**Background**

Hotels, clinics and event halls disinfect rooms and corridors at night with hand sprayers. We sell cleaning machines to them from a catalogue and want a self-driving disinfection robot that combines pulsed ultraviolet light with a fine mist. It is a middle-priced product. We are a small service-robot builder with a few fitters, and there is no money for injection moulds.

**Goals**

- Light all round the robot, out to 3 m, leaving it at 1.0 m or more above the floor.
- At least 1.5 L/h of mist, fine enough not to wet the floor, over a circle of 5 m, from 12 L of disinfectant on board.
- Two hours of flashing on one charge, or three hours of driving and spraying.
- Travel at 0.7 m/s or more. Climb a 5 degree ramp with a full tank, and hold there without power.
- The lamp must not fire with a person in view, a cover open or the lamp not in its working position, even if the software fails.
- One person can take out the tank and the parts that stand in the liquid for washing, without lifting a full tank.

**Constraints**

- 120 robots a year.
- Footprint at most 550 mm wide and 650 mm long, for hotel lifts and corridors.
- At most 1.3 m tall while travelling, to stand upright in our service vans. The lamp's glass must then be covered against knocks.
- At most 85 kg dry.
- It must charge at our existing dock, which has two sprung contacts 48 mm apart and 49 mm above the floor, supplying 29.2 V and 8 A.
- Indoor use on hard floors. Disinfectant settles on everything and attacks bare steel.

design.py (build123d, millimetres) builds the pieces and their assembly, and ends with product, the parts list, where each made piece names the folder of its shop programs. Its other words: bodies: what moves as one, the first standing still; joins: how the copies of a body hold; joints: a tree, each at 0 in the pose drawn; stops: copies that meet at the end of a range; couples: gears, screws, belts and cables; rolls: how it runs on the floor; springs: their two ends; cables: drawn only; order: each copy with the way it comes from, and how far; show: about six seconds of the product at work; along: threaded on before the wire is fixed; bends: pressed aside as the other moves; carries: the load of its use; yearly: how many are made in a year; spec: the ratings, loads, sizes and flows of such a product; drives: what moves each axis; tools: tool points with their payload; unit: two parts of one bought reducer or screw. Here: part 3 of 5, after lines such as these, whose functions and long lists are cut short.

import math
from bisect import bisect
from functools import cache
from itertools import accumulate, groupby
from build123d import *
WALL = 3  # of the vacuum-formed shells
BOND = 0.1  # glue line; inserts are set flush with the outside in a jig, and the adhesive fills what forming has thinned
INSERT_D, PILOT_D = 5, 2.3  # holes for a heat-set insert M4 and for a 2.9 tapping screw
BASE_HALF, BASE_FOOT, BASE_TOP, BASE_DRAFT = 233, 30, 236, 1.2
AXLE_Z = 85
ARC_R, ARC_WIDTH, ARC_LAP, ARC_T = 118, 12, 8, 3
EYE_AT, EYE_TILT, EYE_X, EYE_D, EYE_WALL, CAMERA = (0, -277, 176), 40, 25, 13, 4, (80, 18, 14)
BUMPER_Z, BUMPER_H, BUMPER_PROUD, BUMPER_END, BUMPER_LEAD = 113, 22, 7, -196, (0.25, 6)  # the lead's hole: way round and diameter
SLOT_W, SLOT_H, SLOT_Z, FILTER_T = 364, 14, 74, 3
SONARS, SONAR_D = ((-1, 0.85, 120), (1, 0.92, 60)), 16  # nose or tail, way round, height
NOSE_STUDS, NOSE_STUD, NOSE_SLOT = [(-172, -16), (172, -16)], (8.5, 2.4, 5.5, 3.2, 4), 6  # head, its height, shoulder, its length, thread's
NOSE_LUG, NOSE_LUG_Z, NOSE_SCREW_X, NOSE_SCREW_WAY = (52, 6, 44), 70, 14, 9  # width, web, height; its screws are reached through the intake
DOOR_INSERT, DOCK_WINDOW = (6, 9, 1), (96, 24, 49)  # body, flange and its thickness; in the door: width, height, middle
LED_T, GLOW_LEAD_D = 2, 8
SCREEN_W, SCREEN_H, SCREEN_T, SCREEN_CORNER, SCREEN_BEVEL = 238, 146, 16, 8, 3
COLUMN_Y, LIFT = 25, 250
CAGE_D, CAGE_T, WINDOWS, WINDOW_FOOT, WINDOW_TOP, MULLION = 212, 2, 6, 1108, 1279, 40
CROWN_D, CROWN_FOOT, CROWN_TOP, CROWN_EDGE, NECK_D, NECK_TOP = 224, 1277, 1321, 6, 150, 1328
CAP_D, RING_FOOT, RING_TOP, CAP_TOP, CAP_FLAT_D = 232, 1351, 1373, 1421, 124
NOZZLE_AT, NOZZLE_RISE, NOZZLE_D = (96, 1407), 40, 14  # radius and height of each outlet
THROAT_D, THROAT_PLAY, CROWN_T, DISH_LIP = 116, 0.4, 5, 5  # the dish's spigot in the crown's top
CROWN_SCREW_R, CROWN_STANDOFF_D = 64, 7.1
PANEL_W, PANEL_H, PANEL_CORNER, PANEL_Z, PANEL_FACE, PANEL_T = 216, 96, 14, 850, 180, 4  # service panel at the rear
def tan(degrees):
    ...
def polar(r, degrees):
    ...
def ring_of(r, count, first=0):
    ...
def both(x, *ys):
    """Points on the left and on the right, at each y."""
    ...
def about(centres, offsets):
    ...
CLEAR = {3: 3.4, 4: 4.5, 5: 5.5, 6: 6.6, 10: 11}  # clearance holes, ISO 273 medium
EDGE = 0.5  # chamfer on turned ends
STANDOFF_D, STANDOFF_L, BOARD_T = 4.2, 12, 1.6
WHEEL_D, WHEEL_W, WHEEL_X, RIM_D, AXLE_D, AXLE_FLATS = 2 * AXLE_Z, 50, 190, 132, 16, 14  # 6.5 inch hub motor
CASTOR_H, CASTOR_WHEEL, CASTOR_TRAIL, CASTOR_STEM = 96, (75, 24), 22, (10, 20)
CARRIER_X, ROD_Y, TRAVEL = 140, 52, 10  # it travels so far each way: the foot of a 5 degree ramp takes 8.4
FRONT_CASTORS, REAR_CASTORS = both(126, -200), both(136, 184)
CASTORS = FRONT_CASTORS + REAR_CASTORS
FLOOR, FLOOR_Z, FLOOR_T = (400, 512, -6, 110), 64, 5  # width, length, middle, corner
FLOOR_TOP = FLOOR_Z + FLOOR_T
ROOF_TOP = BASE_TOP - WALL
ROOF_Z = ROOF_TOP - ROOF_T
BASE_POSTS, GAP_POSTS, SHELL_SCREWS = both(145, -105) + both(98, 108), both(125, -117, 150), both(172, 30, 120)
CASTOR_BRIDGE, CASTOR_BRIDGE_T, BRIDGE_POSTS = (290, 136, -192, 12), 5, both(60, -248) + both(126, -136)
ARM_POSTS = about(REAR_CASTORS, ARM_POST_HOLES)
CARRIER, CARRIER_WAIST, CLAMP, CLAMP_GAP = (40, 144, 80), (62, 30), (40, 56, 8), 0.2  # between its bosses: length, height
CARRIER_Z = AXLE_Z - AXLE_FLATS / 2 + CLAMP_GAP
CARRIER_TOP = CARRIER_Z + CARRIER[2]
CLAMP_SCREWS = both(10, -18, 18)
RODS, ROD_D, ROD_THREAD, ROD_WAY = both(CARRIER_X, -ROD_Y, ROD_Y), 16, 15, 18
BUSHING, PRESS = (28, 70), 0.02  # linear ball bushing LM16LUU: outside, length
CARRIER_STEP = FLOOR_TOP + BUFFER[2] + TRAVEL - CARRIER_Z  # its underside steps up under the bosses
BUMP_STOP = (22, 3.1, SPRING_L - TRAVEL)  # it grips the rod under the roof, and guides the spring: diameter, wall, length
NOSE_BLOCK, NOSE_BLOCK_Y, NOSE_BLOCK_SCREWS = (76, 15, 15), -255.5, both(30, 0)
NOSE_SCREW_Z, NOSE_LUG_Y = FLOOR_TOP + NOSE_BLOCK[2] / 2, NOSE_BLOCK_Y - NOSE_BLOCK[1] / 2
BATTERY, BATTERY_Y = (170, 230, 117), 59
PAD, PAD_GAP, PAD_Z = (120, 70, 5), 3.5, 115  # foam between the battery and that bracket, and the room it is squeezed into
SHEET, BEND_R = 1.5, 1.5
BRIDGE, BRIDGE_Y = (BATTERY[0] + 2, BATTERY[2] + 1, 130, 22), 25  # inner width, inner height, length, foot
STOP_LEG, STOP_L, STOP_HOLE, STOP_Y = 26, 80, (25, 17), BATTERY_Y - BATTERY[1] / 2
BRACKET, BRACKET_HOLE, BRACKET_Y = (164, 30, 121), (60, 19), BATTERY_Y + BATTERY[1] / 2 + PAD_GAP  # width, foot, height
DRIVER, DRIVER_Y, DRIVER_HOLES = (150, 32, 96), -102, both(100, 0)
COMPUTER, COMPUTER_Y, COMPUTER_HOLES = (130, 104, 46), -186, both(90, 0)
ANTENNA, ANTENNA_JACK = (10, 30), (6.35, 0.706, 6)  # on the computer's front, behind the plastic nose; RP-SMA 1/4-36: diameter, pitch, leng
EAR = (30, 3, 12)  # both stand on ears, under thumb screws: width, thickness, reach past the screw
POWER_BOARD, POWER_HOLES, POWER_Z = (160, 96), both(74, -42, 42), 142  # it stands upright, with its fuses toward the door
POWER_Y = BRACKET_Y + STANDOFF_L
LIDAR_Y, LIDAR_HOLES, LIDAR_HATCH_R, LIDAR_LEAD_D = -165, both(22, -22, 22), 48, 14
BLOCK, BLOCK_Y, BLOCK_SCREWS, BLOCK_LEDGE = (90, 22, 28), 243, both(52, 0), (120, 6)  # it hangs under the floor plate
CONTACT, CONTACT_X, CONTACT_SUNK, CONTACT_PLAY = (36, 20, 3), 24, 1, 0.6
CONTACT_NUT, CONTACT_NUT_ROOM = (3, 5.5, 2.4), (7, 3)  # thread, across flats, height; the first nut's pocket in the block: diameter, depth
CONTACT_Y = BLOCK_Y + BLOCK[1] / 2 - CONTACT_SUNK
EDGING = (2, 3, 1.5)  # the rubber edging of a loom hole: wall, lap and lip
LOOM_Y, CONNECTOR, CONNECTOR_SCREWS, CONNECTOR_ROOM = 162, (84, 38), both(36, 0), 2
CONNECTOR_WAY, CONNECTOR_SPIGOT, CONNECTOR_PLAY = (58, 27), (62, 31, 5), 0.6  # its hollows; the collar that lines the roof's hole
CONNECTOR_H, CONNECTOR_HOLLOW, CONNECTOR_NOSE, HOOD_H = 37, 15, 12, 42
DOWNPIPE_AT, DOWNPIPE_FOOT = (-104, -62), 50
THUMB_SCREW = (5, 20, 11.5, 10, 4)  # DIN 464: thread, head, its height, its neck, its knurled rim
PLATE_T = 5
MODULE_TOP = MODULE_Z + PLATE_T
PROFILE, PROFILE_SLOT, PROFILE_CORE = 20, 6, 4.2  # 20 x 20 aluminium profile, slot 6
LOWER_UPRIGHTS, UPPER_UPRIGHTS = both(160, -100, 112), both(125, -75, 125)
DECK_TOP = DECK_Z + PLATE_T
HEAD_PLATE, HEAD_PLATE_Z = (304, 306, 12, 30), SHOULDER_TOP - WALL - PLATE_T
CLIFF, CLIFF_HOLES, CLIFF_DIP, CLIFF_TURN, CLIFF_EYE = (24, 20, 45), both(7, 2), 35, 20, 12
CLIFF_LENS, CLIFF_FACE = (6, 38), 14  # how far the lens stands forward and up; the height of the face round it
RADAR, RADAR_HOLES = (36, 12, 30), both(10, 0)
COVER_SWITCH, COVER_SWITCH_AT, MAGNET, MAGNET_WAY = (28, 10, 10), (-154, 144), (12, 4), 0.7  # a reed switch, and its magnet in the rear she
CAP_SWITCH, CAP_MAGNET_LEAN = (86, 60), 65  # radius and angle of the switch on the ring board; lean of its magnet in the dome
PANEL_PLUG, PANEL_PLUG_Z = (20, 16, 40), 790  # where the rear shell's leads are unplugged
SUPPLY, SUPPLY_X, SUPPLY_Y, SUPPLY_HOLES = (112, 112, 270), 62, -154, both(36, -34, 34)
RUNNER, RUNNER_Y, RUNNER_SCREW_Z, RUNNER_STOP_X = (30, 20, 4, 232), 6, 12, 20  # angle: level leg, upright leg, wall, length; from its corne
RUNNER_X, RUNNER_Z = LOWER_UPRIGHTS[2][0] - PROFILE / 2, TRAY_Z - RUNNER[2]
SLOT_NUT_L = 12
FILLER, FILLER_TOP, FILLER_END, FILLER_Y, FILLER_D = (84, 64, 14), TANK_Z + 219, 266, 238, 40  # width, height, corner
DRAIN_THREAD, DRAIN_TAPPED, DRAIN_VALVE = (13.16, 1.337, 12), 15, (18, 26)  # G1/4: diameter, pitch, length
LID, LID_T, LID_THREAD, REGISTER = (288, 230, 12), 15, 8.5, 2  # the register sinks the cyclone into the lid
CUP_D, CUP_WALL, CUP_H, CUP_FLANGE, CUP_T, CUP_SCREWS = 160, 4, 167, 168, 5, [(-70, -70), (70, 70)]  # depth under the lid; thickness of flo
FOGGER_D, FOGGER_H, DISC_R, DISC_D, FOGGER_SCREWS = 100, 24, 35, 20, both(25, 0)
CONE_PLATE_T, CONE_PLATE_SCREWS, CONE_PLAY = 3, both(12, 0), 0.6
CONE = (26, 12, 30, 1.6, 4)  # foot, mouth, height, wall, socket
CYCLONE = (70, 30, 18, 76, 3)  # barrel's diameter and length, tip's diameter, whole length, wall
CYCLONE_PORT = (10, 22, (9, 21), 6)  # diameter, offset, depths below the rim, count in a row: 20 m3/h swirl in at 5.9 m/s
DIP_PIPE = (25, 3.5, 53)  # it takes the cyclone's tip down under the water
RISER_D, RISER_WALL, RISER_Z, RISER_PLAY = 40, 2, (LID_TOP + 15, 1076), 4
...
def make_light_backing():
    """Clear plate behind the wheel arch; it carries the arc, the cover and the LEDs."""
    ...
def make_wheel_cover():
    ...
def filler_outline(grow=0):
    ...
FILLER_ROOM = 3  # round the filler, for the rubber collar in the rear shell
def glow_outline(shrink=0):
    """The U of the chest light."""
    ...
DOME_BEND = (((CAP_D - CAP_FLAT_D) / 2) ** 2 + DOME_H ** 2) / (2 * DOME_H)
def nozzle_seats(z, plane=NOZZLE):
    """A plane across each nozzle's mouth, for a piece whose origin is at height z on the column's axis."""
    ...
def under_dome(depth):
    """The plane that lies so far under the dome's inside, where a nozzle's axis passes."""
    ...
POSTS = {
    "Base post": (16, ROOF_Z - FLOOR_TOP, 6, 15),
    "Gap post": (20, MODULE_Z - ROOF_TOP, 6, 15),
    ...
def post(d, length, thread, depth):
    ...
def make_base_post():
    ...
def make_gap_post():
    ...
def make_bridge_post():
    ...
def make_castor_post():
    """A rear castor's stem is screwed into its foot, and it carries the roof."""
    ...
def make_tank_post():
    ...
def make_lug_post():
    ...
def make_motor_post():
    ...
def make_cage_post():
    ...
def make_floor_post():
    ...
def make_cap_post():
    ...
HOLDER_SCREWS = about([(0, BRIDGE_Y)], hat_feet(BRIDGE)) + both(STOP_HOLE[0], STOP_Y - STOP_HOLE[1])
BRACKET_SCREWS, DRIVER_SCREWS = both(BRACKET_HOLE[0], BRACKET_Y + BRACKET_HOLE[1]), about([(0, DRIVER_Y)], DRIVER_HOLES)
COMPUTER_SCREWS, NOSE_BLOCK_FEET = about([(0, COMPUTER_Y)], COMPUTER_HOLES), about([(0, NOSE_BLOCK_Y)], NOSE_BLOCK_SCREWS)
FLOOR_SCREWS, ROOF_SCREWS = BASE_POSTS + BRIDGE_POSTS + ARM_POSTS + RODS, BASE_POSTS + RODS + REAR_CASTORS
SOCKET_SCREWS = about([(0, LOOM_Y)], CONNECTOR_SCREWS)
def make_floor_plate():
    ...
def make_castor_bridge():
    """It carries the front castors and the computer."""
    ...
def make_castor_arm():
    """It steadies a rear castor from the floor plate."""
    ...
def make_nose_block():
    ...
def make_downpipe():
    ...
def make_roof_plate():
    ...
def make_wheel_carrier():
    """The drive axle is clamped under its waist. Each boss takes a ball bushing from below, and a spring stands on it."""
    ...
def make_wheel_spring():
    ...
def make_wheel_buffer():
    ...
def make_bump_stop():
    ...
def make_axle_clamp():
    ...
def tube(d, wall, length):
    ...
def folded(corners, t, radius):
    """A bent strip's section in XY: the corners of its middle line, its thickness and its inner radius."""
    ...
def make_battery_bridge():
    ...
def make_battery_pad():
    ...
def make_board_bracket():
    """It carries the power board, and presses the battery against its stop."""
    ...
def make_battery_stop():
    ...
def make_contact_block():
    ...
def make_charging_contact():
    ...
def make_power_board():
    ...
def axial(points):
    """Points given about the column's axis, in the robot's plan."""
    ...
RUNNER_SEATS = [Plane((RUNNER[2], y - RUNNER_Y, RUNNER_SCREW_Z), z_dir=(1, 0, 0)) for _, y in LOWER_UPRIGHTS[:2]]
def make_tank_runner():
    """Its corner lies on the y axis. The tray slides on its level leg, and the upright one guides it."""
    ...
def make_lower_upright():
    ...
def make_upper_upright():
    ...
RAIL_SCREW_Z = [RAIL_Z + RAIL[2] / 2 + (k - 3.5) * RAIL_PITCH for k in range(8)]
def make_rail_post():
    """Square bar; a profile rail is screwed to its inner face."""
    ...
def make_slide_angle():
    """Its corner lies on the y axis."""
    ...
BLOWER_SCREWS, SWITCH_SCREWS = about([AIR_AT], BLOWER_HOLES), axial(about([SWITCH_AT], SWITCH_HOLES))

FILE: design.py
def make_cup_floor():
    with BuildPart() as floor:
        with BuildSketch():
            Circle(CUP_FLANGE / 2)
            holes(FOGGER_SCREWS, CLEAR[4])
            holes([FEED_AT], FEED_D)
        extrude(amount=CUP_T)
    return floor.part


def make_cup_flange():
    with BuildPart() as flange:
        with BuildSketch():
            RectangleRounded(CUP_FLANGE, CUP_FLANGE, 12)
            holes([(0, 0)], CUP_D - 2 * CUP_WALL)
            holes(CUP_SCREWS, CLEAR[5])
        extrude(amount=CUP_T)
    return flange.part


def cone_section(foot, mouth, height, wall, socket):
    bore_r = (DISC_D + 2 + CONE_PLAY) / 2
    return [(bore_r, 0), (foot / 2, 0), (foot / 2, socket + 1), (mouth / 2 + wall, height), (mouth / 2, height), (bore_r, socket + 1)]


CONE_SECTION, CONE_INLET = cone_section(*CONE), (4, CONE[4] + 4)  # the inlet's diameter and height


def make_focus_cone():
    """Stands over a disc and gathers its sound into the fountain: its socket slips over the disc's rim."""
    with BuildPart() as cone:
        revolve(half_section(*CONE_SECTION), Axis.Z)
        with Locations(Location((0, 0, CONE_INLET[1]), (90, 0, 0))):
            Cylinder(CONE_INLET[0] / 2, CONE[0] + 4, mode=Mode.SUBTRACT)
    return cone.part


DISCS = ring_of(DISC_R, 6, 30)


def make_cone_plate():
    """The cones are welded into it, and come off with it when a disc is changed."""
    with BuildPart() as plate:
        with BuildSketch():
            Circle(FOGGER_D / 2)
            holes(DISCS, CONE[0])
            holes(CONE_PLATE_SCREWS, CLEAR[4])
        extrude(amount=CONE_PLATE_T)
    return plate.part


def cyclone_section(d, barrel, tip, length, wall):
    return [(d / 2 - wall, 0), (d / 2 - wall, -barrel), (tip / 2, -length + 8), (tip / 2, -length), (tip / 2 + wall, -length),
            (tip / 2 + wall, -length + 7),
            (d / 2, -barrel - 1), (d / 2, 0)]


CYCLONE_SECTION = cyclone_section(*CYCLONE)
CYCLONE_PORTS = [Plane((x, y, -depth), z_dir=(-y, x, 0)) for depth in CYCLONE_PORT[2] for x, y in ring_of(CYCLONE_PORT[1], CYCLONE_PORT[3])]


def make_cyclone():
    """Fog enters by tangential ports, coarse drops drain by the dip pipe, and fine mist leaves by the riser."""
    with BuildPart() as cyclone:
        revolve(half_section(*CYCLONE_SECTION), Axis.Z)
        add([bore(port, CYCLONE_PORT[0], 0, CYCLONE[0]) for port in CYCLONE_PORTS], mode=Mode.SUBTRACT)
    return cyclone.part


RISER, FEED_PIPE = (RISER_D, RISER_WALL, RISER_Z[1] - RISER_Z[0]), (FEED_D, FEED_WALL, FEED_Z[1] - FEED_Z[0])


def make_riser():
    with BuildPart() as riser:
        add(tube(*RISER))
        chamfer(riser.edges().group_by(Axis.Z)[-1].sort_by(SortBy.RADIUS)[-1], EDGE)  # leads into the gland's lip seal
    return riser.part


OUTLET = (RISER_D, RISER_WALL, OUTLET_Z[1] - OUTLET_Z[0])


def make_outlet_pipe():
    """Welded into the lid; it reaches down into the cyclone."""
    return tube(*OUTLET)


def make_feed_pipe():
    with BuildPart() as pipe:
        add(tube(*FEED_PIPE))
        Cylinder(PUMP_THREAD[0] / 2, FEED_THREAD, align=ON, mode=Mode.SUBTRACT)
    return pipe.part


def make_dip_pipe():
    return tube(*DIP_PIPE)


def make_riser_flange():
    with BuildPart() as flange:
        with BuildSketch():
            SlotOverall(*RISER_FLANGE)
            holes([(0, 0)], RISER_D + PLATE_PLAY)
            holes(RISER_SCREWS, RISER_SCREW_HOLE)
        extrude(amount=RISER_FLANGE_T)
    return flange.part


# ---------------------------------------------------------------- lift and lamp head
def make_bearing_housing():
    flange, t, body, height, opening = HOUSING
    seat, depth = THRUST[1] / 2, 2 * THRUST[2]
    with BuildPart() as housing:
        revolve(half_section((seat + EDGE, 0), (flange / 2, 0), (flange / 2, t), (body / 2, t), (body / 2, height - EDGE), (body / 2 - EDGE, height),
                             (opening / 2, height),
                             (opening / 2, depth), (seat, depth), (seat, EDGE)), Axis.Z)
        with Locations(*((x, y, t) for x, y in HOUSING_SCREWS)):
            Hole(CLEAR[3] / 2)
    return housing.part


BEARING_SPACER = (12, 1.9, SPACER_L)


def make_bearing_spacer():
    return tube(*BEARING_SPACER)


def make_motor_plate():
    with BuildPart() as plate:
        with BuildSketch():
            RectangleRounded(*MOTOR_PLATE[:2], 5)
            holes([(0, 0)], MOTOR[2] + 0.2)
            holes(MOTOR_POSTS, CLEAR[4])
            holes(MOTOR_SCREWS, CLEAR[3])
        extrude(amount=MOTOR_PLATE[2])
    return plate.part


CARRIAGE_SCREWS, CHAIN_SCREWS = CAGE_POSTS + FLOOR_POSTS, about(CHAIN_ENDS[1:], CHAIN_HOLES)
ANGLE_THREADS = [(side * x, y) for side in (-1, 1) for x, y in ANGLE_SCREWS]
CARRIAGE_THREADS = [*ANGLE_THREADS, *about([SCREW_AT], NUT_SCREWS), *GLAND_SCREWS, *BLOWER_SCREWS, EARTH_AT]


def make_carriage():
    with BuildPart() as carriage:
        with BuildSketch() as plan:
            Circle(CARRIAGE_D / 2)
            with Locations((0, SCREW_AT[1] / 2)):
                RectangleRounded(ARM_W, ARM_W - SCREW_AT[1], 6)
            fillet([v for v in plan.vertices() if abs(math.hypot(v.X, v.Y) - CARRIAGE_D / 2) < 0.01 and v.Y < -1], 8)
            holes([(0, 0)], RISER_D + RISER_PLAY)
            holes([SCREW_AT], SCREW_D + 2)
            holes([AIR_AT], AIR_BORE)
            with Locations(CHAIN_ENDS[1]):
                SlotOverall(*CHAIN_SLOT, mode=Mode.SUBTRACT)
            holes([BLOWER_LEAD], GROMMET[1])
            holes(CHAIN_SCREWS, CLEAR[4])
            holes(CARRIAGE_THREADS, 4)
        extrude(amount=PLATE_T)
        with Locations(*(Location((x, y, 0), (180, 0, 0)) for x, y in CARRIAGE_SCREWS)):
            CounterSinkHole(CLEAR[4] / 2, 1.12 * 4, counter_sink_angle=90)  # ISO 10642
    return carriage.part


WINDOW_ANGLE, CAGE_H = 360 / WINDOWS - math.degrees(2 * MULLION / CAGE_D), CEILING_TOP - CARRIAGE_TOP


def make_cage():
    """Rolled from sheet; its welded seam lies in the mullion at +x. The lamp floor is welded into it, and the ceiling centres its top."""
    with BuildPart() as cage:
        add(tube(CAGE_D, CAGE_T, CAGE_H))
        with BuildSketch(Plane.XY.offset(WINDOW_FOOT - CARRIAGE_TOP)):
            for angle in FACING:
                Polygon(*(polar(r, angle + way * WINDOW_ANGLE / 2) for r, way in ((80, -1), (130, -1), (130, 1), (80, 1))), align=None)
        extrude(amount=WINDOW_TOP - WINDOW_FOOT, mode=Mode.SUBTRACT)
    return cage.part


TUBES = [polar(TUBE_R, angle) for angle in FACING]
MIRROR_CORNERS = [(MIRROR_R + MIRROR_WING * math.sin(math.radians(MIRROR_BEND / 2)) * abs(way),
                   way * MIRROR_WING * math.cos(math.radians(MIRROR_BEND / 2))) for way in (-1, 0, 1)]
TAB_PLACES = [(MIRROR_R + (x - MIRROR_R) * MIRROR_TAB[2] / MIRROR_WING, y * MIRROR_TAB[2] / MIRROR_WING) for x, y in MIRROR_CORNERS[::2]]
TAB_HOLES = [polar(math.hypot(x, y), angle + math.degrees(math.atan2(y, x))) for angle in FACING for x, y in TAB_PLACES]


def make_lamp_floor():
    """The cage is closed round it before its seam is welded."""
    with BuildPart() as floor:
        with BuildSketch():
            Circle(CAGE_D / 2 - CAGE_T)
            holes([(0, 0)], DUCT_D + TUBE_PLAY)
            holes(TUBES, HOLDER_THREAD[0])
            holes(CAGE_POSTS, POSTS["Cage post"][0] + PLATE_PLAY)
            holes(TAB_HOLES + FLOOR_POSTS + about([TRIGGER_AT], TRIGGER_HOLES), CLEAR[4])
            holes(AIR_HOLES, AIR_HOLE_D)
            holes(HEAD_LEADS + TRIGGER_LEADS, GROMMET[1])
            holes([EARTH_STUD], 4)
        extrude(amount=LAMP_FLOOR_T)
    return floor.part

def make_lamp_ceiling():
    with BuildPart() as ceiling:
        with BuildSketch():
            Circle(CAGE_D / 2 - CAGE_T - PLATE_PLAY)
            holes([(0, 0)], DUCT_D + 3 * TUBE_PLAY)
            holes(TUBES, HOLDER_THREAD[0])
            holes([*CAGE_POSTS, *CAP_POSTS, THERMOSTAT_AT], CLEAR[4])
            holes(CROWN_SCREWS, CROWN_STANDOFF_D)
            holes(AIR_HOLES, AIR_HOLE_D)
            holes(HEAD_LEADS, GROMMET[1])
        extrude(amount=CEILING_T)
    return ceiling.part


def make_quartz_ring():
    """Closed-cell silicone foam, under and over the quartz sleeve."""
    return tube(*QUARTZ_RING)


def make_reflector():
    with BuildPart() as mirror_sheet:
        extrude(folded(MIRROR_CORNERS, MIRROR_T, 2 * MIRROR_T), MIRROR_H, dir=(0, 0, 1))
        for (x, y), way in zip(TAB_PLACES, (-1, 1)):
            with Locations(Location((x, y, 0), (0, 0, way * (90 - MIRROR_BEND / 2)))):
                Box(MIRROR_TAB[0], MIRROR_T, MIRROR_TAB[1], align=UNDER)
    return mirror_sheet.part


def make_mist_gland():
    flange, t, height, way, seat, depth = GLAND
    spigot = GLAND_SPIGOT / 2
    with BuildPart() as gland:
        revolve(half_section((seat / 2, 0), (flange / 2, 0), (flange / 2, t), (spigot, t), (spigot, height - EDGE), (spigot - EDGE, height),
                             (way / 2, height),
                             (way / 2, depth), (seat / 2, depth)), Axis.Z)
        with Locations(*((x, y, t) for x, y in GLAND_SCREWS)):
            Hole(CLEAR[4] / 2)
    return gland.part


DUCT_L, DUCT_EDGE = DUCT_Z[1] - DUCT_Z[0], 0.3
DUCT_FOOT = [(DUCT_BORED / 2 + DUCT_EDGE, 0), (DUCT_BORED / 2, DUCT_EDGE), (DUCT_BORED / 2, DUCT_FIT_L), (DUCT_D / 2 - DUCT_WALL, DUCT_FIT_L)]
DUCT_TOP = [(DUCT_TURNED / 2 - DUCT_EDGE, DUCT_L), (DUCT_TURNED / 2, DUCT_L - DUCT_EDGE), (DUCT_TURNED / 2, DUCT_L - DUCT_FIT_L),
            (DUCT_D / 2, DUCT_L - DUCT_FIT_L)]


def make_mist_duct():
    with BuildPart() as duct:
        revolve(half_section(*DUCT_FOOT, (DUCT_D / 2 - DUCT_WALL, DUCT_L), *DUCT_TOP, (DUCT_D / 2, 0)), Axis.Z)
    return duct.part


HUB_TOP_R = HUB_D / 2 - (HUB_H - HUB_SHOULDER) * tan(NOZZLE_RISE)
HUB_FACE = (Vector(HUB_D / 2, 0, HUB_Z + HUB_SHOULDER) - NOZZLE.origin).dot(NOZZLE.z_dir)  # along a nozzle, from its mouth
NOZZLE_SEAT, NOZZLE_END, HUB_POST_HOLE = 8, under_dome(NOZZLE_SEAL_GAP), POSTS["Cap post"][0] + DUCT_PLAY
NOZZLE_PIPE = (NOZZLE_D, 1.5, round(NOZZLE_SEAT - HUB_FACE + NOZZLE.to_local_coords(NOZZLE_END.origin).Z, 1))
NOZZLE_MITRE = round(NOZZLE.z_dir.get_angle(NOZZLE_END.z_dir))  # its end lies parallel to the dome


def make_mist_hub():
    """It slips onto the duct; the cap posts clock it, and the dome presses it down through the nozzles' seals."""
    groove, height, width = HUB_GROOVE
    with BuildPart() as hub:
        revolve(half_section((HUB_SOCKET / 2 + EDGE, 0), (HUB_D / 2, 0), (HUB_D / 2, HUB_SHOULDER), (HUB_TOP_R, HUB_H), (0, HUB_H),
                             (0, HUB_H - HUB_ROOF),
                             (HUB_BORE / 2, HUB_H - HUB_ROOF), (HUB_BORE / 2, HUB_SEAT), (HUB_SOCKET / 2, HUB_SEAT), (HUB_SOCKET / 2, EDGE)), Axis.Z)
        r, wall = NOZZLE_D / 2, NOZZLE_PIPE[1]
        port = revolve(half_section((0, 3), (r, 3), (r, -NOZZLE_SEAT), (r - wall, -NOZZLE_SEAT - wall / tan(59)), (r - wall, -HUB_WAY),
                                    (0, -HUB_WAY)), Axis.Z, mode=Mode.PRIVATE)
        with Locations(*(seat.offset(HUB_FACE) for seat in nozzle_seats(HUB_Z))):
            add(port, mode=Mode.SUBTRACT)
        with Locations((0, 0, height)):
            Cylinder(groove / 2, width, align=ON, mode=Mode.SUBTRACT)
        with Locations(*CAP_POSTS):
            Hole(HUB_POST_HOLE / 2)
    return hub.part


def make_nozzle_pipe():
    d, wall, length = NOZZLE_PIPE
    with BuildPart() as pipe:
        add(tube(d, wall, length + d))
        split(bisect_by=Plane((0, 0, length), z_dir=(0, tan(NOZZLE_MITRE), 1)), keep=Keep.BOTTOM)
    return pipe.part


def make_nozzle_seal():
    return tube(*NOZZLE_SEAL)


# ---------------------------------------------------------------- bought parts, by their outer sizes
def turned(*corners):
    with BuildPart() as part:
        revolve(half_section(*corners), Axis.Z)
    return part.part


HEADS = {"button": {3: (5.7, 1.65), 4: (7.6, 2.2), 5: (9.5, 2.75), 6: (10.5, 3.3)}, "cap": {3: (5.5, 3), 4: (7, 4), 6: (10, 6)},
         "flat": {3: (6.72, 1.86), 4: (8.96, 2.48), 5: (11.2, 3.1)}, "pan": {2.9: (5.5, 2.4)}}
KEYS = {2.9: 2, 3: 2, 4: 2.5, 5: 3, 6: 4}


@cache
def screw(kind, d, length):
    (head, high), r = HEADS[kind][d], d / 2
    top = {"button": [(r, 0), (head / 2, 0), (head / 2, 0.15 * high), (0.45 * head, 0.4 * high), (0.25 * head, high), (0, high)],
           "flat": [(r, -high), (head / 2, 0), (0, 0)]}.get(kind, [(r, 0), (head / 2, 0), (head / 2, 0.85 * high), (0.42 * head, high), (0, high)])
    with BuildPart() as part:
        revolve(half_section((0, -length), (0.8 * r, -length), (r, 0.2 * r - length), *top), Axis.Z)
        with BuildSketch(Plane.XY.offset(top[-1][1])):
            RegularPolygon(KEYS[d] / 2, 6, major_radius=False)
        extrude(amount=-0.6 * high, mode=Mode.SUBTRACT)
    return part.part


@cache
def nut(d, across, high):
    with BuildPart() as part:
        with BuildSketch():
            RegularPolygon(across / 2, 6, major_radius=False)
            Circle(d / 2, mode=Mode.SUBTRACT)
        extrude(amount=high)
    return part.part


def case(size, tapped=(), d=4, corner=4):
    """A cased unit standing on z = 0, with tapped holes in its underside."""
    with BuildPart() as part:
        Box(*size, align=ON)
        fillet(part.edges().filter_by(Axis.Z), corner)
        if tapped:
            with Locations(*tapped):
                Cylinder(d / 2, 3 * d, align=ON, mode=Mode.SUBTRACT)
    return part.part


def finned(size, tapped, d, fins, side, plain=8):
    """The same, with cooling ribs on its front (side -1) or its back; they end so far under its top."""
    with BuildPart() as part:
        add(case(size, tapped, d))
        with BuildSketch(FRONT.offset(-side * size[1] / 2)):
            with Locations((0, 8)):
                with GridLocations((size[0] - 20) / fins, 0, fins, 1):
                    Rectangle(5, size[2] - 8 - plain, align=(Align.CENTER, Align.MIN))
        extrude(amount=4 * side, mode=Mode.SUBTRACT)
    return part.part


def with_ears(body, screws):
    width, t, past = EAR
    with BuildPart() as part:
        add(body)
        with BuildSketch():
            RectangleRounded(2 * (screws[1][0] + past), width, 5)
            holes(screws, CLEAR[5])
        extrude(amount=t)
    return part.part


def socket_seat(unit, name):
    """The plane that a socket stands on, in its unit's coordinates."""
    size, _, sockets = UNITS[unit]
    x, y, *height, _ = sockets[name]
    if not height:
        return Plane((x, y, size[2]))
    return Plane((x, y, *height), z_dir=(x, 0, 0) if abs(x) > abs(y) else (0, y, 0))


def with_sockets(unit, body):
    with BuildPart() as part:
        add(body)
        for name, (*_, d) in UNITS[unit][2].items():
            with BuildSketch(socket_seat(unit, name)):
                Circle(d / 2 + SOCKET_ROOM + SOCKET_WALL)
                Circle(d / 2 + SOCKET_ROOM, mode=Mode.SUBTRACT)
                Rectangle(d + SOCKET_ROOM + SOCKET_WALL, 1.5, align=(Align.MIN, Align.CENTER), mode=Mode.SUBTRACT)  # keyway
            extrude(amount=SOCKET_H)
    return part.part


def make_battery():
    return with_sockets("battery", case(BATTERY, corner=6))


ANTENNA_SEAT = Plane((0, -COMPUTER[1] / 2, COMPUTER[2] / 2), z_dir=(0, -1, 0))


def make_computer():
    with BuildPart() as computer:
        add(with_sockets("computer", with_ears(finned(COMPUTER, (), 4, 10, 1), COMPUTER_HOLES)))
        with Locations(ANTENNA_SEAT):
            Cylinder(ANTENNA_JACK[0] / 2, ANTENNA_JACK[2], align=ON)
    return computer.part


def make_antenna():
    with BuildPart() as antenna:
        Cylinder(ANTENNA[0] / 2, ANTENNA[1], align=ON)
        fillet(antenna.edges().sort_by(Axis.Z)[-1], 3)
        Cylinder(ANTENNA_JACK[0] / 2, ANTENNA_JACK[2] + 1, align=ON, mode=Mode.SUBTRACT)
    return antenna.part


def make_flash_charger():
    return with_sockets("charger", finned(SUPPLY, SUPPLY_HOLES, 5, 8, -1, 36))


def make_pulse_unit():
    return with_sockets("pulse unit", case(SUPPLY, SUPPLY_HOLES, 5))


AXLE_END, AXLE_SHOULDER = (WHEEL_X - CARRIER_X + way * CARRIER[0] / 2 for way in (1, -1))


def make_hub_stator():
    """With the windings and the spring-applied brake."""
    r = AXLE_D / 2
    with BuildPart() as stator:
        revolve(half_section((0, -AXLE_END), (r, -AXLE_END), (r, -AXLE_SHOULDER), (11, -AXLE_SHOULDER), (11, -WHEEL_W / 2 - 0.2),
                             (r, -WHEEL_W / 2 - 0.2), (r, -14), (54, -14),
                             (54, 14), (r, 14), (r, 21), (0, 21)), Axis.Z)
        with Locations(*((side * (AXLE_FLATS / 2 + 2), 0, -AXLE_SHOULDER) for side in (-1, 1))):
            Box(4, AXLE_D, CARRIER[0], align=UNDER, mode=Mode.SUBTRACT)
    return stator.part


def make_hub_rotor():
    r, w = AXLE_D / 2 + 0.04, WHEEL_W / 2
    return turned((r, -w), (RIM_D / 2, -w), (RIM_D / 2, w), (0, w), (0, 21.2), (r, 21.2), (r, 15), (54.5, 15), (54.5, -15), (r, -15))


def make_tyre():
    with BuildPart() as tyre:
        add(turned((RIM_D / 2, -WHEEL_W / 2), (WHEEL_D / 2, -WHEEL_W / 2), (WHEEL_D / 2, WHEEL_W / 2), (RIM_D / 2, WHEEL_W / 2)))
        fillet(tyre.edges().filter_by(GeomType.CIRCLE).group_by(SortBy.RADIUS)[-1], 12)
    return tyre.part


RACE_Z = CASTOR_WHEEL[0] + 5


def make_castor_stem():
    (d, length), z = CASTOR_STEM, RACE_Z
    with BuildPart() as stem:
        revolve(half_section((0, z - 2), (8, z - 2), (8, z), (5, z), (5, z + 6), (20, z + 6), (20, z + 11), (d / 2, z + 11),
                             (d / 2, CASTOR_H + length), (0, CASTOR_H + length)), Axis.Z)
        with BuildSketch(Plane.XY.offset(z + 11)):
            RegularPolygon(11, 6, major_radius=False)
        extrude(amount=CASTOR_H - z - 11)
    return stem.part


def make_castor_fork():
    axle, inner, z = CASTOR_WHEEL[0] / 2, CASTOR_WHEEL[1] / 2 + 0.2, RACE_Z
    with BuildPart() as fork:
        revolve(half_section((5.04, z + 0.1), (21, z + 0.1), (21, z + 6), (5.04, z + 6)), Axis.Z)
        for x in (inner, -inner - 2):
            with BuildSketch(SIDE.offset(x)):
                Polygon((-14, z + 1), (CASTOR_TRAIL - 7, axle - 8), (CASTOR_TRAIL + 9, axle - 8), (CASTOR_TRAIL + 9, axle + 6), (15, z + 1), align=None)
            extrude(amount=2)
        with Locations(Location((0, CASTOR_TRAIL, axle), (0, 90, 0))):
            Cylinder(4, 2 * inner + 5)
    return fork.part


def make_castor_wheel():
    r, w = CASTOR_WHEEL[0] / 2, CASTOR_WHEEL[1] / 2
    return turned((4.04, -w), (r - 3, -w), (r, 4 - w), (r, w - 4), (r - 3, w), (4.04, w))


def make_wheel_driver():
    return with_sockets("driver", with_ears(finned(DRIVER, (), 4, 10, -1), DRIVER_HOLES))


def make_ball_bushing():
    r, way, length = BUSHING[0] / 2 - PRESS, ROD_D / 2 + 0.03, BUSHING[1]
    return turned((way, 0), (r - EDGE, 0), (r, EDGE), (r, length - EDGE), (r - EDGE, length), (way, length))


def make_nose_stud():
    """It stands on the roof, at z = 0."""
    head, high, neck, length, thread = NOSE_STUD
    with BuildPart() as stud:
        revolve(half_section((0, -thread), (2, -thread), (2, 0), (neck / 2, 0), (neck / 2, length), (head / 2, length), (head / 2, length + high),
                             (0, length + high)), Axis.Z)
        with Locations((0, 0, length + high)):
            Box(head, 1.2, high / 2, align=UNDER, mode=Mode.SUBTRACT)
    return stud.part


def make_module_socket():
    """It stands on its gasket, at z = 0; the base's leads end in the hollow of its underside."""
    with BuildPart() as socket:
        add(case((*CONNECTOR, CONNECTOR_H), CONNECTOR_SCREWS))
        with BuildSketch():
            RectangleRounded(*CONNECTOR_SPIGOT[:2], 4)
        extrude(amount=-CONNECTOR_SPIGOT[2])
        for start, end in ((-CONNECTOR_SPIGOT[2], CONNECTOR_HOLLOW), (CONNECTOR_H - CONNECTOR_NOSE, CONNECTOR_H)):
            with BuildSketch(Plane.XY.offset(start)):
                RectangleRounded(*CONNECTOR_WAY, 2)
            extrude(amount=end - start, mode=Mode.SUBTRACT)
        with Locations(*((x, y, CONNECTOR_H) for x, y in CONNECTOR_SCREWS)):
            Hole(4 / 2, 12)
    return socket.part


def make_module_plug():
    """A closed hood; the trunk's leads leave by glands in its two ends."""
    with BuildPart() as hood:
        add(case((*CONNECTOR, HOOD_H)))
        with BuildSketch():
            RectangleRounded(*(side - CONNECTOR_PLAY for side in CONNECTOR_WAY), 2)
        extrude(amount=1 - CONNECTOR_NOSE)
        with Locations(*((x, y, HOOD_H) for x, y in CONNECTOR_SCREWS)):
            Hole(CLEAR[4] / 2)
    return hood.part


def make_slot_nut():
    """The profile's face is at z = 0, and its slot runs along y."""
    half = [(2.9, -0.4), (2.9, -1.8), (5.2, -1.8), (5.2, -3.3), (3.3, -5.2)]
    with BuildPart() as part:
        with BuildSketch(FRONT):
            Polygon(*half, *((-x, z) for x, z in half[::-1]), align=None)
        extrude(amount=SLOT_NUT_L / 2, both=True)
        Hole(4 / 2)
    return part.part


def make_thermostat():
    d, high, stud = THERMOSTAT
    return turned((0, -stud), (2, -stud), (2, 0), (d / 2, 0), (d / 2, high), (0, high))


def make_castor_nut():
    """With the collar that holds its locking ring."""
    with BuildPart() as part:
        add(nut(10, 16, 8.4))
        revolve(half_section((5, 8.4), (7.5, 8.4), (6.4, 11.4), (5, 11.4)), Axis.Z)
    return part.part


def rubber_foot(d, t):
    return turned((0, 0), (d / 2, 0), (0.42 * d, -t), (0, -t))


def thumb_screw(length):
    d, head, high, neck, rim = THUMB_SCREW
    return turned((0, -length), (d / 2, -length), (d / 2, 0), (neck / 2, 0), (neck / 2, high - rim), (head / 2, high - rim), (head / 2, high), (0, high))


def make_door_insert():
    """The shell's outside is at z = 0."""
    d, flange, t = DOOR_INSERT
    r = d / 2 + 2 * PRESS  # over its knurl
    return turned((2, 0), (r, 0), (r, -WALL - BOND), (flange / 2, -WALL - BOND), (flange / 2, -WALL - BOND - t), (2, -WALL - BOND - t))


def make_cliff_sensor():
    """Its head overhangs toward the front, and looks down."""
    (width, depth, height), (forward, up) = CLIFF, CLIFF_LENS
    dy, dz = polar(CLIFF_FACE / 2, 90 - CLIFF_DIP)
    with BuildPart() as sensor:
        with BuildSketch(SIDE):
            Polygon((depth / 2, 0), (depth / 2, height), (-forward - dy, height), (-forward - dy, up + dz), (dy - forward, up - dz), (dy - forward, 0),
                    align=None)
        extrude(amount=width / 2, both=True)
        with Locations(*CLIFF_HOLES):
            Cylinder(1.5, 9, align=ON, mode=Mode.SUBTRACT)
    return sensor.part


def make_rail():
    """It lies on the plane x = 0, and stands out toward -x."""
    (width, high, length), (d, head, depth) = RAIL, RAIL_HOLE
    with BuildPart() as rail:
        with Locations((-high / 2, 0, RAIL_Z)):
            Box(high, width, length, align=ON)
        with Locations(*(Plane((-high, 0, z), z_dir=(-1, 0, 0)) for z in RAIL_SCREW_Z)):
            CounterBoreHole(d / 2, head / 2, depth)
    return rail.part


def make_rail_block():
    width, high, length = SLIDE
    with BuildPart() as block:
        with Locations((high / 2 - SLIDE_H, 0, 0)):
            Box(high, width, length)
        Box(2 * RAIL[1] + 0.04, RAIL[0] + 0.04, length, mode=Mode.SUBTRACT)
        add([bore(SIDE.shift_origin((0, y, z)), 3, -SLIDE_H, 4 - SLIDE_H) for y, z in SLIDE_HOLES], mode=Mode.SUBTRACT)
    return block.part


def make_chain_end():
    """It hangs under z = 0; its comb grips the leads."""
    with BuildPart() as end:
        with BuildSketch():
            RectangleRounded(*CHAIN_END[:2], 2)
            SlotOverall(*CHAIN_WINDOW, mode=Mode.SUBTRACT)
            holes(CHAIN_HOLES, 4)
        extrude(amount=-CHAIN_END[2])
    return end.part


def make_filler_collar():
    """Edge trim in the rear shell; its lip hugs the filler."""
    _, lap, lip = EDGING
    with BuildPart() as collar:
        add(prism(filler_outline(FILLER_ROOM + lap), FRONT, -320, 0) & rear_form(-lip))
        add(rear_form(WALL + lip), mode=Mode.SUBTRACT)
        add((prism(filler_outline(FILLER_ROOM + 2 * lap), FRONT, -320, 0) - prism(filler_outline(FILLER_ROOM), FRONT, -330, 10) & rear_form())
            - rear_form(WALL), mode=Mode.SUBTRACT)
        add(prism(filler_outline(-0.3), FRONT, -320, 0), mode=Mode.SUBTRACT)
    return collar.part


def make_drain_valve():
    (d, _, length), (body, proud) = DRAIN_THREAD, DRAIN_VALVE
    return turned((4.5, -length), (d / 2, -length), (d / 2, 0), (body / 2, 0), (body / 2, proud), (5.5, proud), (5.5, 8), (0, 8), (0, 6), (4.5, 6))


def make_lidar():
    with BuildPart() as lidar:
        add(case((56, 56, 12), LIDAR_HOLES, 3))
        revolve(half_section((0, 12), (26, 12), (26, 30), (24, 32), (0, 32)), Axis.Z)
    return lidar.part


def make_depth_camera():
    with BuildPart() as camera:
        with BuildSketch():
            RectangleRounded(*CAMERA[:2], 2)
        extrude(amount=-CAMERA[2])
        with Locations(*both(EYE_X, 0)):
            Cylinder(EYE_D / 2 - 0.3, EYE_WALL - 0.5, align=ON)
    return camera.part


def make_sonar():
    return turned((0, -14), (SONAR_D / 2 - 0.05, -14), (SONAR_D / 2 - 0.05, 0.05), (10, 0.05), (10, 2), (8, 3.5), (0, 3.5))


def make_bumper():
    rows = [(-BUMPER_H / 2, 2), (4 - BUMPER_H / 2, BUMPER_PROUD), (BUMPER_H / 2 - 4, BUMPER_PROUD), (BUMPER_H / 2, 2)]
    rings = [base_outline(lambda s: BUMPER_Z + z, lambda s: base_lean(BUMPER_Z) - proud) for z, proud in rows]
    with BuildPart() as bumper:
        add(lofted(*zip(rings, rings[1:])) & between(0, BASE_TOP, y1=BUMPER_END))
        add(base_form(-BOND), mode=Mode.SUBTRACT)
    return bumper.part


def make_intake_filter():
    with BuildPart() as strip:
        with BuildSketch(FRONT.offset(150)):
            with Locations((0, SLOT_Z)):
                Rectangle(SLOT_W + 10, SLOT_H + 12)
            holes(both(NOSE_SCREW_X, NOSE_SCREW_Z), NOSE_SCREW_WAY)
        extrude(amount=170)
        add(base_form(WALL + BOND), mode=Mode.INTERSECT)
        add(base_form(WALL + BOND + FILTER_T), mode=Mode.SUBTRACT)
    return strip.part


def make_wheel_leds():
    with BuildPart() as strip:
        with BuildSketch():
            add(arch(ARC_R - 1, BASE_FOOT + 4))
            add(arch(ARC_R - ARC_WIDTH + 1, 0), mode=Mode.SUBTRACT)
        extrude(amount=LED_T, dir=(0, 0, 1))
    return strip.part


def make_chest_leds():
    with BuildPart() as module:
        extrude(glow_outline(0.5), LED_T, dir=(0, 0, 1))
    return module.part


def make_touchscreen():
    with BuildPart() as glass:
        with BuildSketch():
            RectangleRounded(*GLASS[:2], 5)
        extrude(amount=GLASS[2])
        with Locations((0, 0, GLASS[2])):
            Box(DISPLAY[0] + 2 * GLASS_ROOM, DISPLAY[1] + 2 * GLASS_ROOM, DISPLAY[2], align=UNDER, mode=Mode.SUBTRACT)
    return glass.part


def fan(size, screws, d, blades):
    side, height = size
    with BuildPart() as part:
        with BuildSketch():
            RectangleRounded(side, side, 3)
            holes([(0, 0)], side - 3)
            holes(screws, CLEAR[d])
        extrude(amount=height)
        with Locations((0, 0, 3)):
            Cylinder(side / 4 - 1, height - 5, align=ON)
        with Locations((0, 0, height / 2)):
            with PolarLocations(3 * side / 8 - 1.5, blades):
                Box(side / 4 + 1, 1, height / 2, rotation=(35, 0, 0))
    return part.part


def make_dust_filter():
    with BuildPart() as frame:
        with BuildSketch():
            RectangleRounded(BLOWER[0], BLOWER[0], 3)
            holes([(0, 0)], AIR_BORE)
            Rectangle(BLOWER[0], 2)
            Rectangle(2, BLOWER[0])
            holes(BLOWER_HOLES, CLEAR[4])
        extrude(amount=DUST_FILTER_T)
    return frame.part


def grommet(t):
    """For a plate of that thickness, which stands on z = 0."""
    way, hole, flange, lip = GROMMET
    return turned((way / 2, -lip), (flange / 2 - 1, -lip), (flange / 2, 0), (hole / 2, 0), (hole / 2, t), (flange / 2, t), (flange / 2 - 1, t + lip),
                  (way / 2, t + lip))


def edging(d, t):
    """Rubber edging round a hole in a plate that stands on z = 0."""
    wall, lap, lip = EDGING
    with BuildPart() as part:
        for grow, z, height, mode in ((lap, -lip, lip, Mode.ADD), (0, 0, t, Mode.ADD), (lap, t, lip, Mode.ADD),
                                      (-wall, -lip, t + 2 * lip, Mode.SUBTRACT)):
            with BuildSketch(Plane.XY.offset(z)):
                Circle(d / 2 + grow)
            extrude(amount=height, mode=mode)
    return part.part


def make_fogger():
    with BuildPart() as fogger:
        Cylinder(FOGGER_D / 2, FOGGER_H, align=ON)
        with Locations(*((x, y, FOGGER_H) for x, y in DISCS)):
            Cylinder(DISC_D / 2 + 1, CONE[4], align=ON)
        with Locations(*((x, y, FOGGER_H + 1) for x, y in DISCS)):
            Cylinder(DISC_D / 2 - 1, CONE[4], align=ON, mode=Mode.SUBTRACT)
        with Locations(*FOGGER_SCREWS):
            Cylinder(2, 12, align=ON, mode=Mode.SUBTRACT)
        with Locations(*((x, y, FOGGER_H) for x, y in CONE_PLATE_SCREWS)):
            Hole(2, 12)
    return fogger.part


def make_pump():
    with BuildPart() as pump:
        add(case(PUMP, corner=8))
        Cylinder(PUMP_THREAD[0] / 2, PUMP[2] + PUMP_THREAD[2], align=ON)
        Hole(3.25)
    return pump.part


def make_cable_gland():
    return turned((2.5, -8), (6, -8), (6, 0), (8.3, 0), (8.3, 3.5), (6, 3.5), (6, 5.5), (8.3, 5.5), (8.3, 16), (6, 22), (2.5, 22))


def make_level_probe():
    return turned((0, -PROBE_L), (4, -PROBE_L), (4, -LID_T), (6, -LID_T), (6, 0), (9, 0), (9, 14), (0, 14))


def bearing_rings(size, flange=0):
    bore_d, outer, width, inner = size
    rim = [(outer / 2 + flange, -1), (outer / 2 + flange, 0), (outer / 2, 0)] if flange else [(outer / 2, 0), (outer / 2 - 2, 0)][::-1]
    low = -1 if flange else 0
    return (turned((bore_d / 2, low), (inner / 2, low), (inner / 2, low + width), (bore_d / 2, low + width)),
            turned((inner / 2 + 0.02, low + 0.3), (outer / 2 - 2, low + 0.3), *([(outer / 2 - 2, low)] if flange else []), *rim,
                   (outer / 2, low + width), (outer / 2 - 2, low + width),
                   (outer / 2 - 2, low + width - 0.3), (inner / 2 + 0.02, low + width - 0.3)))


LOCK_NUT_Z, SCREW_FOOT, SCREW_TOP = DECK_TOP - SPACER_L - 4, COUPLING_Z + COUPLING[1] / 2 + 0.5, HEAD_PLATE_Z + 4


def make_lead_screw():
    """Tr12 x 3, with its ends machined: a flat for the coupling, M8 for the lock nut, and two journals."""
    shank, journal, shoulder = COUPLING_Z + COUPLING[1] + 1, JOURNAL_D / 2, DECK_TOP + 2 * THRUST[2]
    with BuildPart() as spindle:
        revolve(half_section((0, SCREW_FOOT), (MOTOR_SHAFT_D / 2, SCREW_FOOT), (MOTOR_SHAFT_D / 2, shank), (journal, shank), (journal, shoulder),
                             (SCREW_D / 2, shoulder),
                             (SCREW_D / 2, HEAD_PLATE_Z - 3), (journal, HEAD_PLATE_Z - 3), (journal, SCREW_TOP - EDGE), (journal - EDGE, SCREW_TOP),
                             (0, SCREW_TOP)), Axis.Z)
        with Locations((MOTOR_SHAFT_D / 2, 0, SCREW_FOOT)):
            Box(1, MOTOR_SHAFT_D, shank - SCREW_FOOT, align=ON, mode=Mode.SUBTRACT)
    return spindle.part


def make_lead_nut():
    """It hangs under z = 0."""
    body, length, flange, t = NUT
    with BuildPart() as part:
        with BuildSketch():
            Circle(flange / 2)
            holes(NUT_SCREWS, CLEAR[4])
        extrude(amount=-t)
        Cylinder(body / 2, length, align=UNDER)
        Hole(SCREW_D / 2 + 0.05)
    return part.part


def make_lift_motor():
    d, length, pilot = MOTOR
    with BuildPart() as motor:
        revolve(half_section((0, -length), (d / 2 - 2, -length), (d / 2 - 2, 16 - length), (d / 2, 16 - length), (d / 2, 0), (pilot / 2, 0),
                             (pilot / 2, 2),
                             (MOTOR_SHAFT_D / 2 + 0.03, 2), (MOTOR_SHAFT_D / 2 + 0.03, -12), (0, -12)), Axis.Z)
        with Locations(*MOTOR_SCREWS):
            Cylinder(1.5, 8, align=UNDER, mode=Mode.SUBTRACT)
    return motor.part


def flatted(length):
    with BuildPart(mode=Mode.PRIVATE) as shaft:
        Cylinder(MOTOR_SHAFT_D / 2, length, align=ON)
        with Locations((MOTOR_SHAFT_D / 2, 0, 0)):
            Box(1, MOTOR_SHAFT_D, length, align=ON, mode=Mode.SUBTRACT)
    return shaft.part


def make_motor_shaft():
    with BuildPart() as shaft:
        Cylinder(MOTOR_SHAFT_D / 2, 12, align=UNDER)
        add(flatted(SCREW_FOOT - 1 - MOTOR_Z))
    return shaft.part


def make_coupling():
    with BuildPart() as coupling:
        Cylinder(COUPLING[0] / 2, COUPLING[1], align=ON)
        Hole(MOTOR_SHAFT_D / 2 + 0.01)
        add([bore(SIDE.shift_origin((0, 0, z)), 4, 0, COUPLING[0]) for z in COUPLING_SCREWS], mode=Mode.SUBTRACT)
    return coupling.part


def make_tube_holder():
    """The plate's outer face is at z = 0."""
    (flange, high, nose, reach), (d, _, length), (floor, top, funnel) = HOLDER, HOLDER_THREAD, HOLDER_SOCKET
    return turned((0, -high), (flange / 2, -high), (flange / 2, 0), (d / 2, 0), (d / 2, length), (nose / 2, length), (nose / 2, reach),
                  (funnel / 2, reach), (TUBE_D / 2 + 0.1, top), (TUBE_D / 2 + 0.1, floor), (0, floor))


def make_flash_tube():
    length = CEILING_TOP - LAMP_FLOOR_Z - 2 * HOLDER_SOCKET[0] - 0.4
    r, (band, width, z) = TUBE_D / 2, TRIGGER_BAND
    return turned((0, 0), (r, 0), (r, z), (band / 2, z), (band / 2, z + width), (r, z + width), (r, length), (0, length))


def make_stop_button():
    return turned((0, -42), (10.5, -42), (10.5, -16), (11, -16), (11, 0), (14.5, 0), (14.5, 8), (9, 8), (9, 16), (20, 16), (20, 22), (14, 28),
                  (0, 29))


def panel_unit(proud, bore_d):
    return turned((0, -28), (10.5, -28), (10.5, -16), (11, -16), (11, 0), (14.5, 0), (14.5, proud - 1), (13, proud), (bore_d / 2, proud),
                  (bore_d / 2, -4), (0, -4))


def make_filler_plug():
    r = FILLER_D / 2 + 0.3
    return turned((0, -10), (r - 2, -10), (r, -6), (r, 0), (r + 3, 0), (r + 3, 3), (4, 3), (6, 14), (0, 14))


def make_gland_seal():
    """Rod seal 40 x 48 x 6, with its lip upward."""
    r, seat, depth = RISER_D / 2, GLAND[4] / 2, GLAND[5]
    return turned((r + 0.8, 0), (seat, 0), (seat + 0.2, depth - 1), (seat, depth), (seat - 1, depth), (r + 2, 2.5), (r + 0.8, depth), (r - 0.4, depth - 1))


QUARTZ_L = CEILING_Z - LAMP_FLOOR_TOP - 2 * QUARTZ_GAP


def o_ring(bore_d):
    with BuildPart() as ring:
        Torus(bore_d / 2 + 1, 1)
    return ring.part


# ---------------------------------------------------------------- assembly
UP, DOWN = Location(), Rot(180, 0, 0)  # a screw's head above or below the work
HANDS = (Rot(0, 0, 180), Location())  # the copy at -x, and the one at +x


def at(points, z, turn=UP):
    return [Pos(x, y, z) * turn for x, y in points]


def column(z, turn=UP):
    return Pos(0, COLUMN_Y, z) * turn


FLANK = Plane((BASE_HALF - base_lean(0), 0, 0), x_dir=(0, 1, 0), z_dir=(1, 0, tan(BASE_DRAFT)))
PANEL = Plane((0, PANEL_FACE, 0), x_dir=(-1, 0, 0), z_dir=(0, 1, 0))
SCREEN_BACK = SCREEN.offset(-SCREEN_T).location
SPINDLE = axial([SCREW_AT])
REARWARD = Rot(-90, 0, 0)
CONTACT_NUT_Y = [*(BLOCK_Y - BLOCK[1] / 2 - k * CONTACT_NUT[2] for k in (0, 1)), CONTACT_Y]
POWER = Plane((0, POWER_Y, POWER_Z), x_dir=(-1, 0, 0), z_dir=(0, 1, 0))
RUNNERS = [Pos(0, RUNNER_Y, RUNNER_Z) * hand * Pos(-RUNNER_X, 0) for hand in HANDS[::-1]]
RUNNER_SCREWS = [place * seat.location for place in RUNNERS for seat in RUNNER_SEATS]
STUD_SEAT = column(LAMP_FLOOR_Z) * Pos(*EARTH_STUD) * DOWN
CAP_MAGNET = column(CAP_TOP - DOME_BEND) * Rot(0, 0, CAP_SWITCH[1]) * Pos(CAP_FLAT_D / 2, 0) * Rot(0, CAP_MAGNET_LEAN, 0)

EARTH_SEATS = [*at([MODULE_EARTH], MODULE_TOP), *at(axial(DECK_EARTHS), DECK_TOP), *at(axial([EARTH_AT]), CARRIAGE_TOP), STUD_SEAT]
PLUG_AT = (UPPER_UPRIGHTS[3][0], UPPER_UPRIGHTS[3][1] + (PROFILE + PANEL_PLUG[1]) / 2)

if __name__ == "__main__":
    wheel = Pos(WHEEL_X, 0, AXLE_Z) * Rot(0, 90, 0)
    stator, rotor, tyre = make_hub_stator(), make_hub_rotor(), make_tyre()
    carrier, clamp, bushing, rod = make_wheel_carrier(), make_axle_clamp(), make_ball_bushing(), post(ROD_D, ROOF_Z - FLOOR_TOP, 6, ROD_THREAD)
    spring, buffer, bump_stop, castor_arm, castor_post = make_wheel_spring(), make_wheel_buffer(), make_bump_stop(), make_castor_arm(), make_castor_post()
    nose_stud, runner, slot_nut, earth_washer = make_nose_stud(), make_tank_runner(), make_slot_nut(), tube(*EARTH_WASHER)
    castor_stem, castor_fork, castor_wheel = make_castor_stem(), make_castor_fork(), make_castor_wheel()
    base_post, gap_post, bridge_post = make_base_post(), make_gap_post(), make_bridge_post()
    contact, cliff, door_insert, radar = make_charging_contact(), make_cliff_sensor(), make_door_insert(), case(RADAR, RADAR_HOLES, 3, 2)
    rail_post, rail, block, angle_bracket, chain_end = make_rail_post(), make_rail(), make_rail_block(), make_slide_angle(), make_chain_end()
    backing, wheel_light, wheel_cover, wheel_leds = make_light_backing(), make_wheel_light(), make_wheel_cover(), make_wheel_leds()
    lower_upright, upper_upright, tank_post, lug_post = make_lower_upright(), make_upper_upright(), make_tank_post(), make_lug_post()
    motor_post, quartz_ring, nozzle_seal = make_motor_post(), make_quartz_ring(), make_nozzle_seal()
    cage_post, floor_post, cap_post = make_cage_post(), make_floor_post(), make_cap_post()
    reflector, holder, flash_tube = make_reflector(), make_tube_holder(), make_flash_tube()
    cone, gland, nozzle, sonar = make_focus_cone(), make_cable_gland(), make_nozzle_pipe(), make_sonar()
    standoff, insert = tube(STANDOFF_D, 0.6, STANDOFF_L), turned((2, 0), (INSERT_D / 2, 0), (INSERT_D / 2, -8), (2, -8))
    limit_switch = case(SWITCH, SWITCH_HOLES, 3, 2)
    magnet = turned((0, 0), (MAGNET[0] / 2, 0), (MAGNET[0] / 2, MAGNET[1]), (0, MAGNET[1]))
    (thrust_inner, thrust_outer), (top_inner, top_outer) = bearing_rings(THRUST), bearing_rings(TOP_BEARING, 1)
    m3x8, m3x10, m4x8, m4x12 = screw("button", 3, 8), screw("button", 3, 10), screw("button", 4, 8), screw("button", 4, 12)
    m4x6, m4x10, m4x16, m5x10, m5x12, m5x16 = (screw("button", *size) for size in ((4, 6), (4, 10), (4, 16), (5, 10), (5, 12), (5, 16)))
    m6x16, m6x20 = screw("button", 6, 16), screw("button", 6, 20)
    m3_flat, m3_long, m4_flat, m5_flat = screw("flat", 3, 10), screw("flat", 3, 30), screw("flat", 4, 12), screw("flat", 5, 16)
    crown_standoff = tube(CROWN_STANDOFF_D, CROWN_STANDOFF_D / 2 - 2, CROWN_TOP - CROWN_T - CEILING_Z)
    m3x12, m3x35, m4x50, tapping = screw("cap", 3, 12), screw("cap", 3, 35), screw("cap", 4, 50), screw("pan", 2.9, 9.5)
    set_screw = turned((0, -6), (1.5, -6), (2, -5.5), (2, 0), (1, 0), (1, -2), (0, -2))
    assembly = Compound(children=[
        Pos(0, 0, FLOOR_Z) * make_floor_plate(),  # Floor plate-1
        *[p * base_post for p in at(BASE_POSTS, FLOOR_TOP)],  # Base post
        *[p * bridge_post for p in at(BRIDGE_POSTS + ARM_POSTS, FLOOR_TOP)],  # Bridge post
        *[p * rod for p in at(RODS, FLOOR_TOP)],  # Guide rod
        *[p * m6x16 for p in at(FLOOR_SCREWS, FLOOR_Z, DOWN)],  # Floor screw, thread lock
        Pos(0, 0, CASTOR_H) * make_castor_bridge(),  # Castor bridge-1
        *[p * castor_arm for p in at(REAR_CASTORS, CASTOR_H)],  # Castor arm
        *[p * m6x16 for p in at(BRIDGE_POSTS + ARM_POSTS, CASTOR_H + CASTOR_BRIDGE_T)],  # Bridge screw, thread lock
        *[p * castor_post for p in at(REAR_CASTORS, CASTOR_H + CASTOR_BRIDGE_T)],  # Castor post
        *[p * castor_stem for p in at(CASTORS, 0)],  # Castor stem, thread lock
        *[p * castor_fork for p in at(CASTORS, 0)],  # Castor fork
        *[p * castor_wheel for p in at(about(CASTORS, [(0, CASTOR_TRAIL)]), CASTOR_WHEEL[0] / 2, Rot(0, 90, 0))],  # Castor wheel
        *[p * make_castor_nut() for p in at(FRONT_CASTORS, CASTOR_H + CASTOR_BRIDGE_T)],  # Castor nut
        *[p * buffer for p in at(RODS, FLOOR_TOP)],  # Wheel buffer
        *[p * carrier for p in at(both(CARRIER_X, 0), CARRIER_Z)],  # Wheel carrier
        *[p * bushing for p in at(RODS, CARRIER_Z + CARRIER_STEP)],  # Ball bushing
        *[p * spring for p in at(RODS, CARRIER_TOP)],  # Wheel spring
        *[p * bump_stop for p in at(RODS, ROOF_Z - BUMP_STOP[2])],  # Bump stop
        *[hand * wheel * stator for hand in HANDS],  # Hub motor stator
        *[hand * wheel * rotor for hand in HANDS],  # Hub motor rotor
        *[hand * wheel * tyre for hand in HANDS],  # Tyre
        *[p * clamp for p in at(both(CARRIER_X, 0), CARRIER_Z - CLAMP_GAP - CLAMP[2])],  # Axle clamp
        *[p * m6x20 for p in at(about(both(CARRIER_X, 0), CLAMP_SCREWS), CARRIER_Z - CLAMP_GAP - CLAMP[2], DOWN)],  # Axle clamp screw, thread lock
        Pos(0, STOP_Y, FLOOR_TOP) * Rot(0, 0, 180) * make_battery_stop(),  # Battery stop-1
        Pos(0, BRIDGE_Y, FLOOR_TOP) * make_battery_bridge(),  # Battery bridge-1
        *[p * m4x6 for p in at(HOLDER_SCREWS, FLOOR_TOP + SHEET)],  # Bracket screw
        Pos(UNITS["battery"][1]) * make_battery(),  # Battery-1
        Pos(0, BRACKET_Y - (PAD_GAP + PAD[2]) / 2, PAD_Z) * REARWARD * make_battery_pad(),  # Battery pad-1
        Pos(0, BRACKET_Y, FLOOR_TOP) * make_board_bracket(),  # Board bracket-1
        *[p * thumb_screw(8) for p in at(BRACKET_SCREWS, FLOOR_TOP + SHEET)],  # Bracket thumb screw
        *[POWER.location * p * standoff for p in at(POWER_HOLES, -STANDOFF_L)],  # Bracket standoff
        POWER.location * make_power_board(),  # Power board-1
        *[POWER.location * p * m3x8 for p in at(POWER_HOLES, BOARD_T)],  # Power board screw
        Pos(UNITS["driver"][1]) * make_wheel_driver(),  # Wheel driver-1
        *[p * thumb_screw(8) for p in at(DRIVER_SCREWS, FLOOR_TOP + EAR[1])],  # Driver thumb screw
        Pos(UNITS["computer"][1]) * make_computer(),  # Navigation computer-1
        Pos(UNITS["computer"][1]) * ANTENNA_SEAT.location * make_antenna(),  # Wi-Fi antenna-1
        *[p * thumb_screw(8) for p in at(COMPUTER_SCREWS, CASTOR_H + CASTOR_BRIDGE_T + EAR[1])],  # Computer thumb screw
        Pos(0, NOSE_BLOCK_Y, FLOOR_TOP) * make_nose_block(),  # Nose block-1
        *[p * m4x16 for p in at(NOSE_BLOCK_FEET, FLOOR_Z, DOWN)],  # Nose block screw
        Pos(0, BLOCK_Y, FLOOR_Z) * Rot(0, 180, 0) * make_contact_block(),  # Contact block-1
        *[p * contact for p in at(both(CONTACT_X, CONTACT_Y), DOCK_WINDOW[2], REARWARD)],  # Charging contact
        *[p * m3_long for p in at(both(CONTACT_X, CONTACT_Y + CONTACT[2]), DOCK_WINDOW[2], REARWARD)],  # Contact screw
        *[p * nut(*CONTACT_NUT) for y in CONTACT_NUT_Y for p in at(both(CONTACT_X, y), DOCK_WINDOW[2], Rot(90, 0, 0))],  # Contact nut
        *[p * m4x10 for p in at(about([(0, BLOCK_Y)], BLOCK_SCREWS), FLOOR_Z - BLOCK_LEDGE[1], DOWN)],  # Block screw
        Pos(0, 0, ROOF_Z) * make_roof_plate(),  # Roof plate-1
        Pos(0, LOOM_Y, ROOF_TOP) * make_module_socket(),  # Module socket-1
        *[p * m4x12 for p in at(SOCKET_SCREWS, ROOF_Z, DOWN)],  # Socket screw
        *[p * m6x16 for p in at(ROOF_SCREWS, ROOF_TOP)],  # Roof screw
        Pos(*DOWNPIPE_AT, DOWNPIPE_FOOT) * make_downpipe(),  # Downpipe-1
        *[p * nose_stud for p in at(NOSE_STUDS, ROOF_TOP)],  # Nose stud
        *[p * gap_post for p in at(GAP_POSTS, ROOF_TOP)],  # Gap post
        *[p * m6x16 for p in at(GAP_POSTS, ROOF_Z, DOWN)],  # Gap post screw
        Pos(0, LIDAR_Y, ROOF_TOP) * make_lidar(),  # Lidar-1
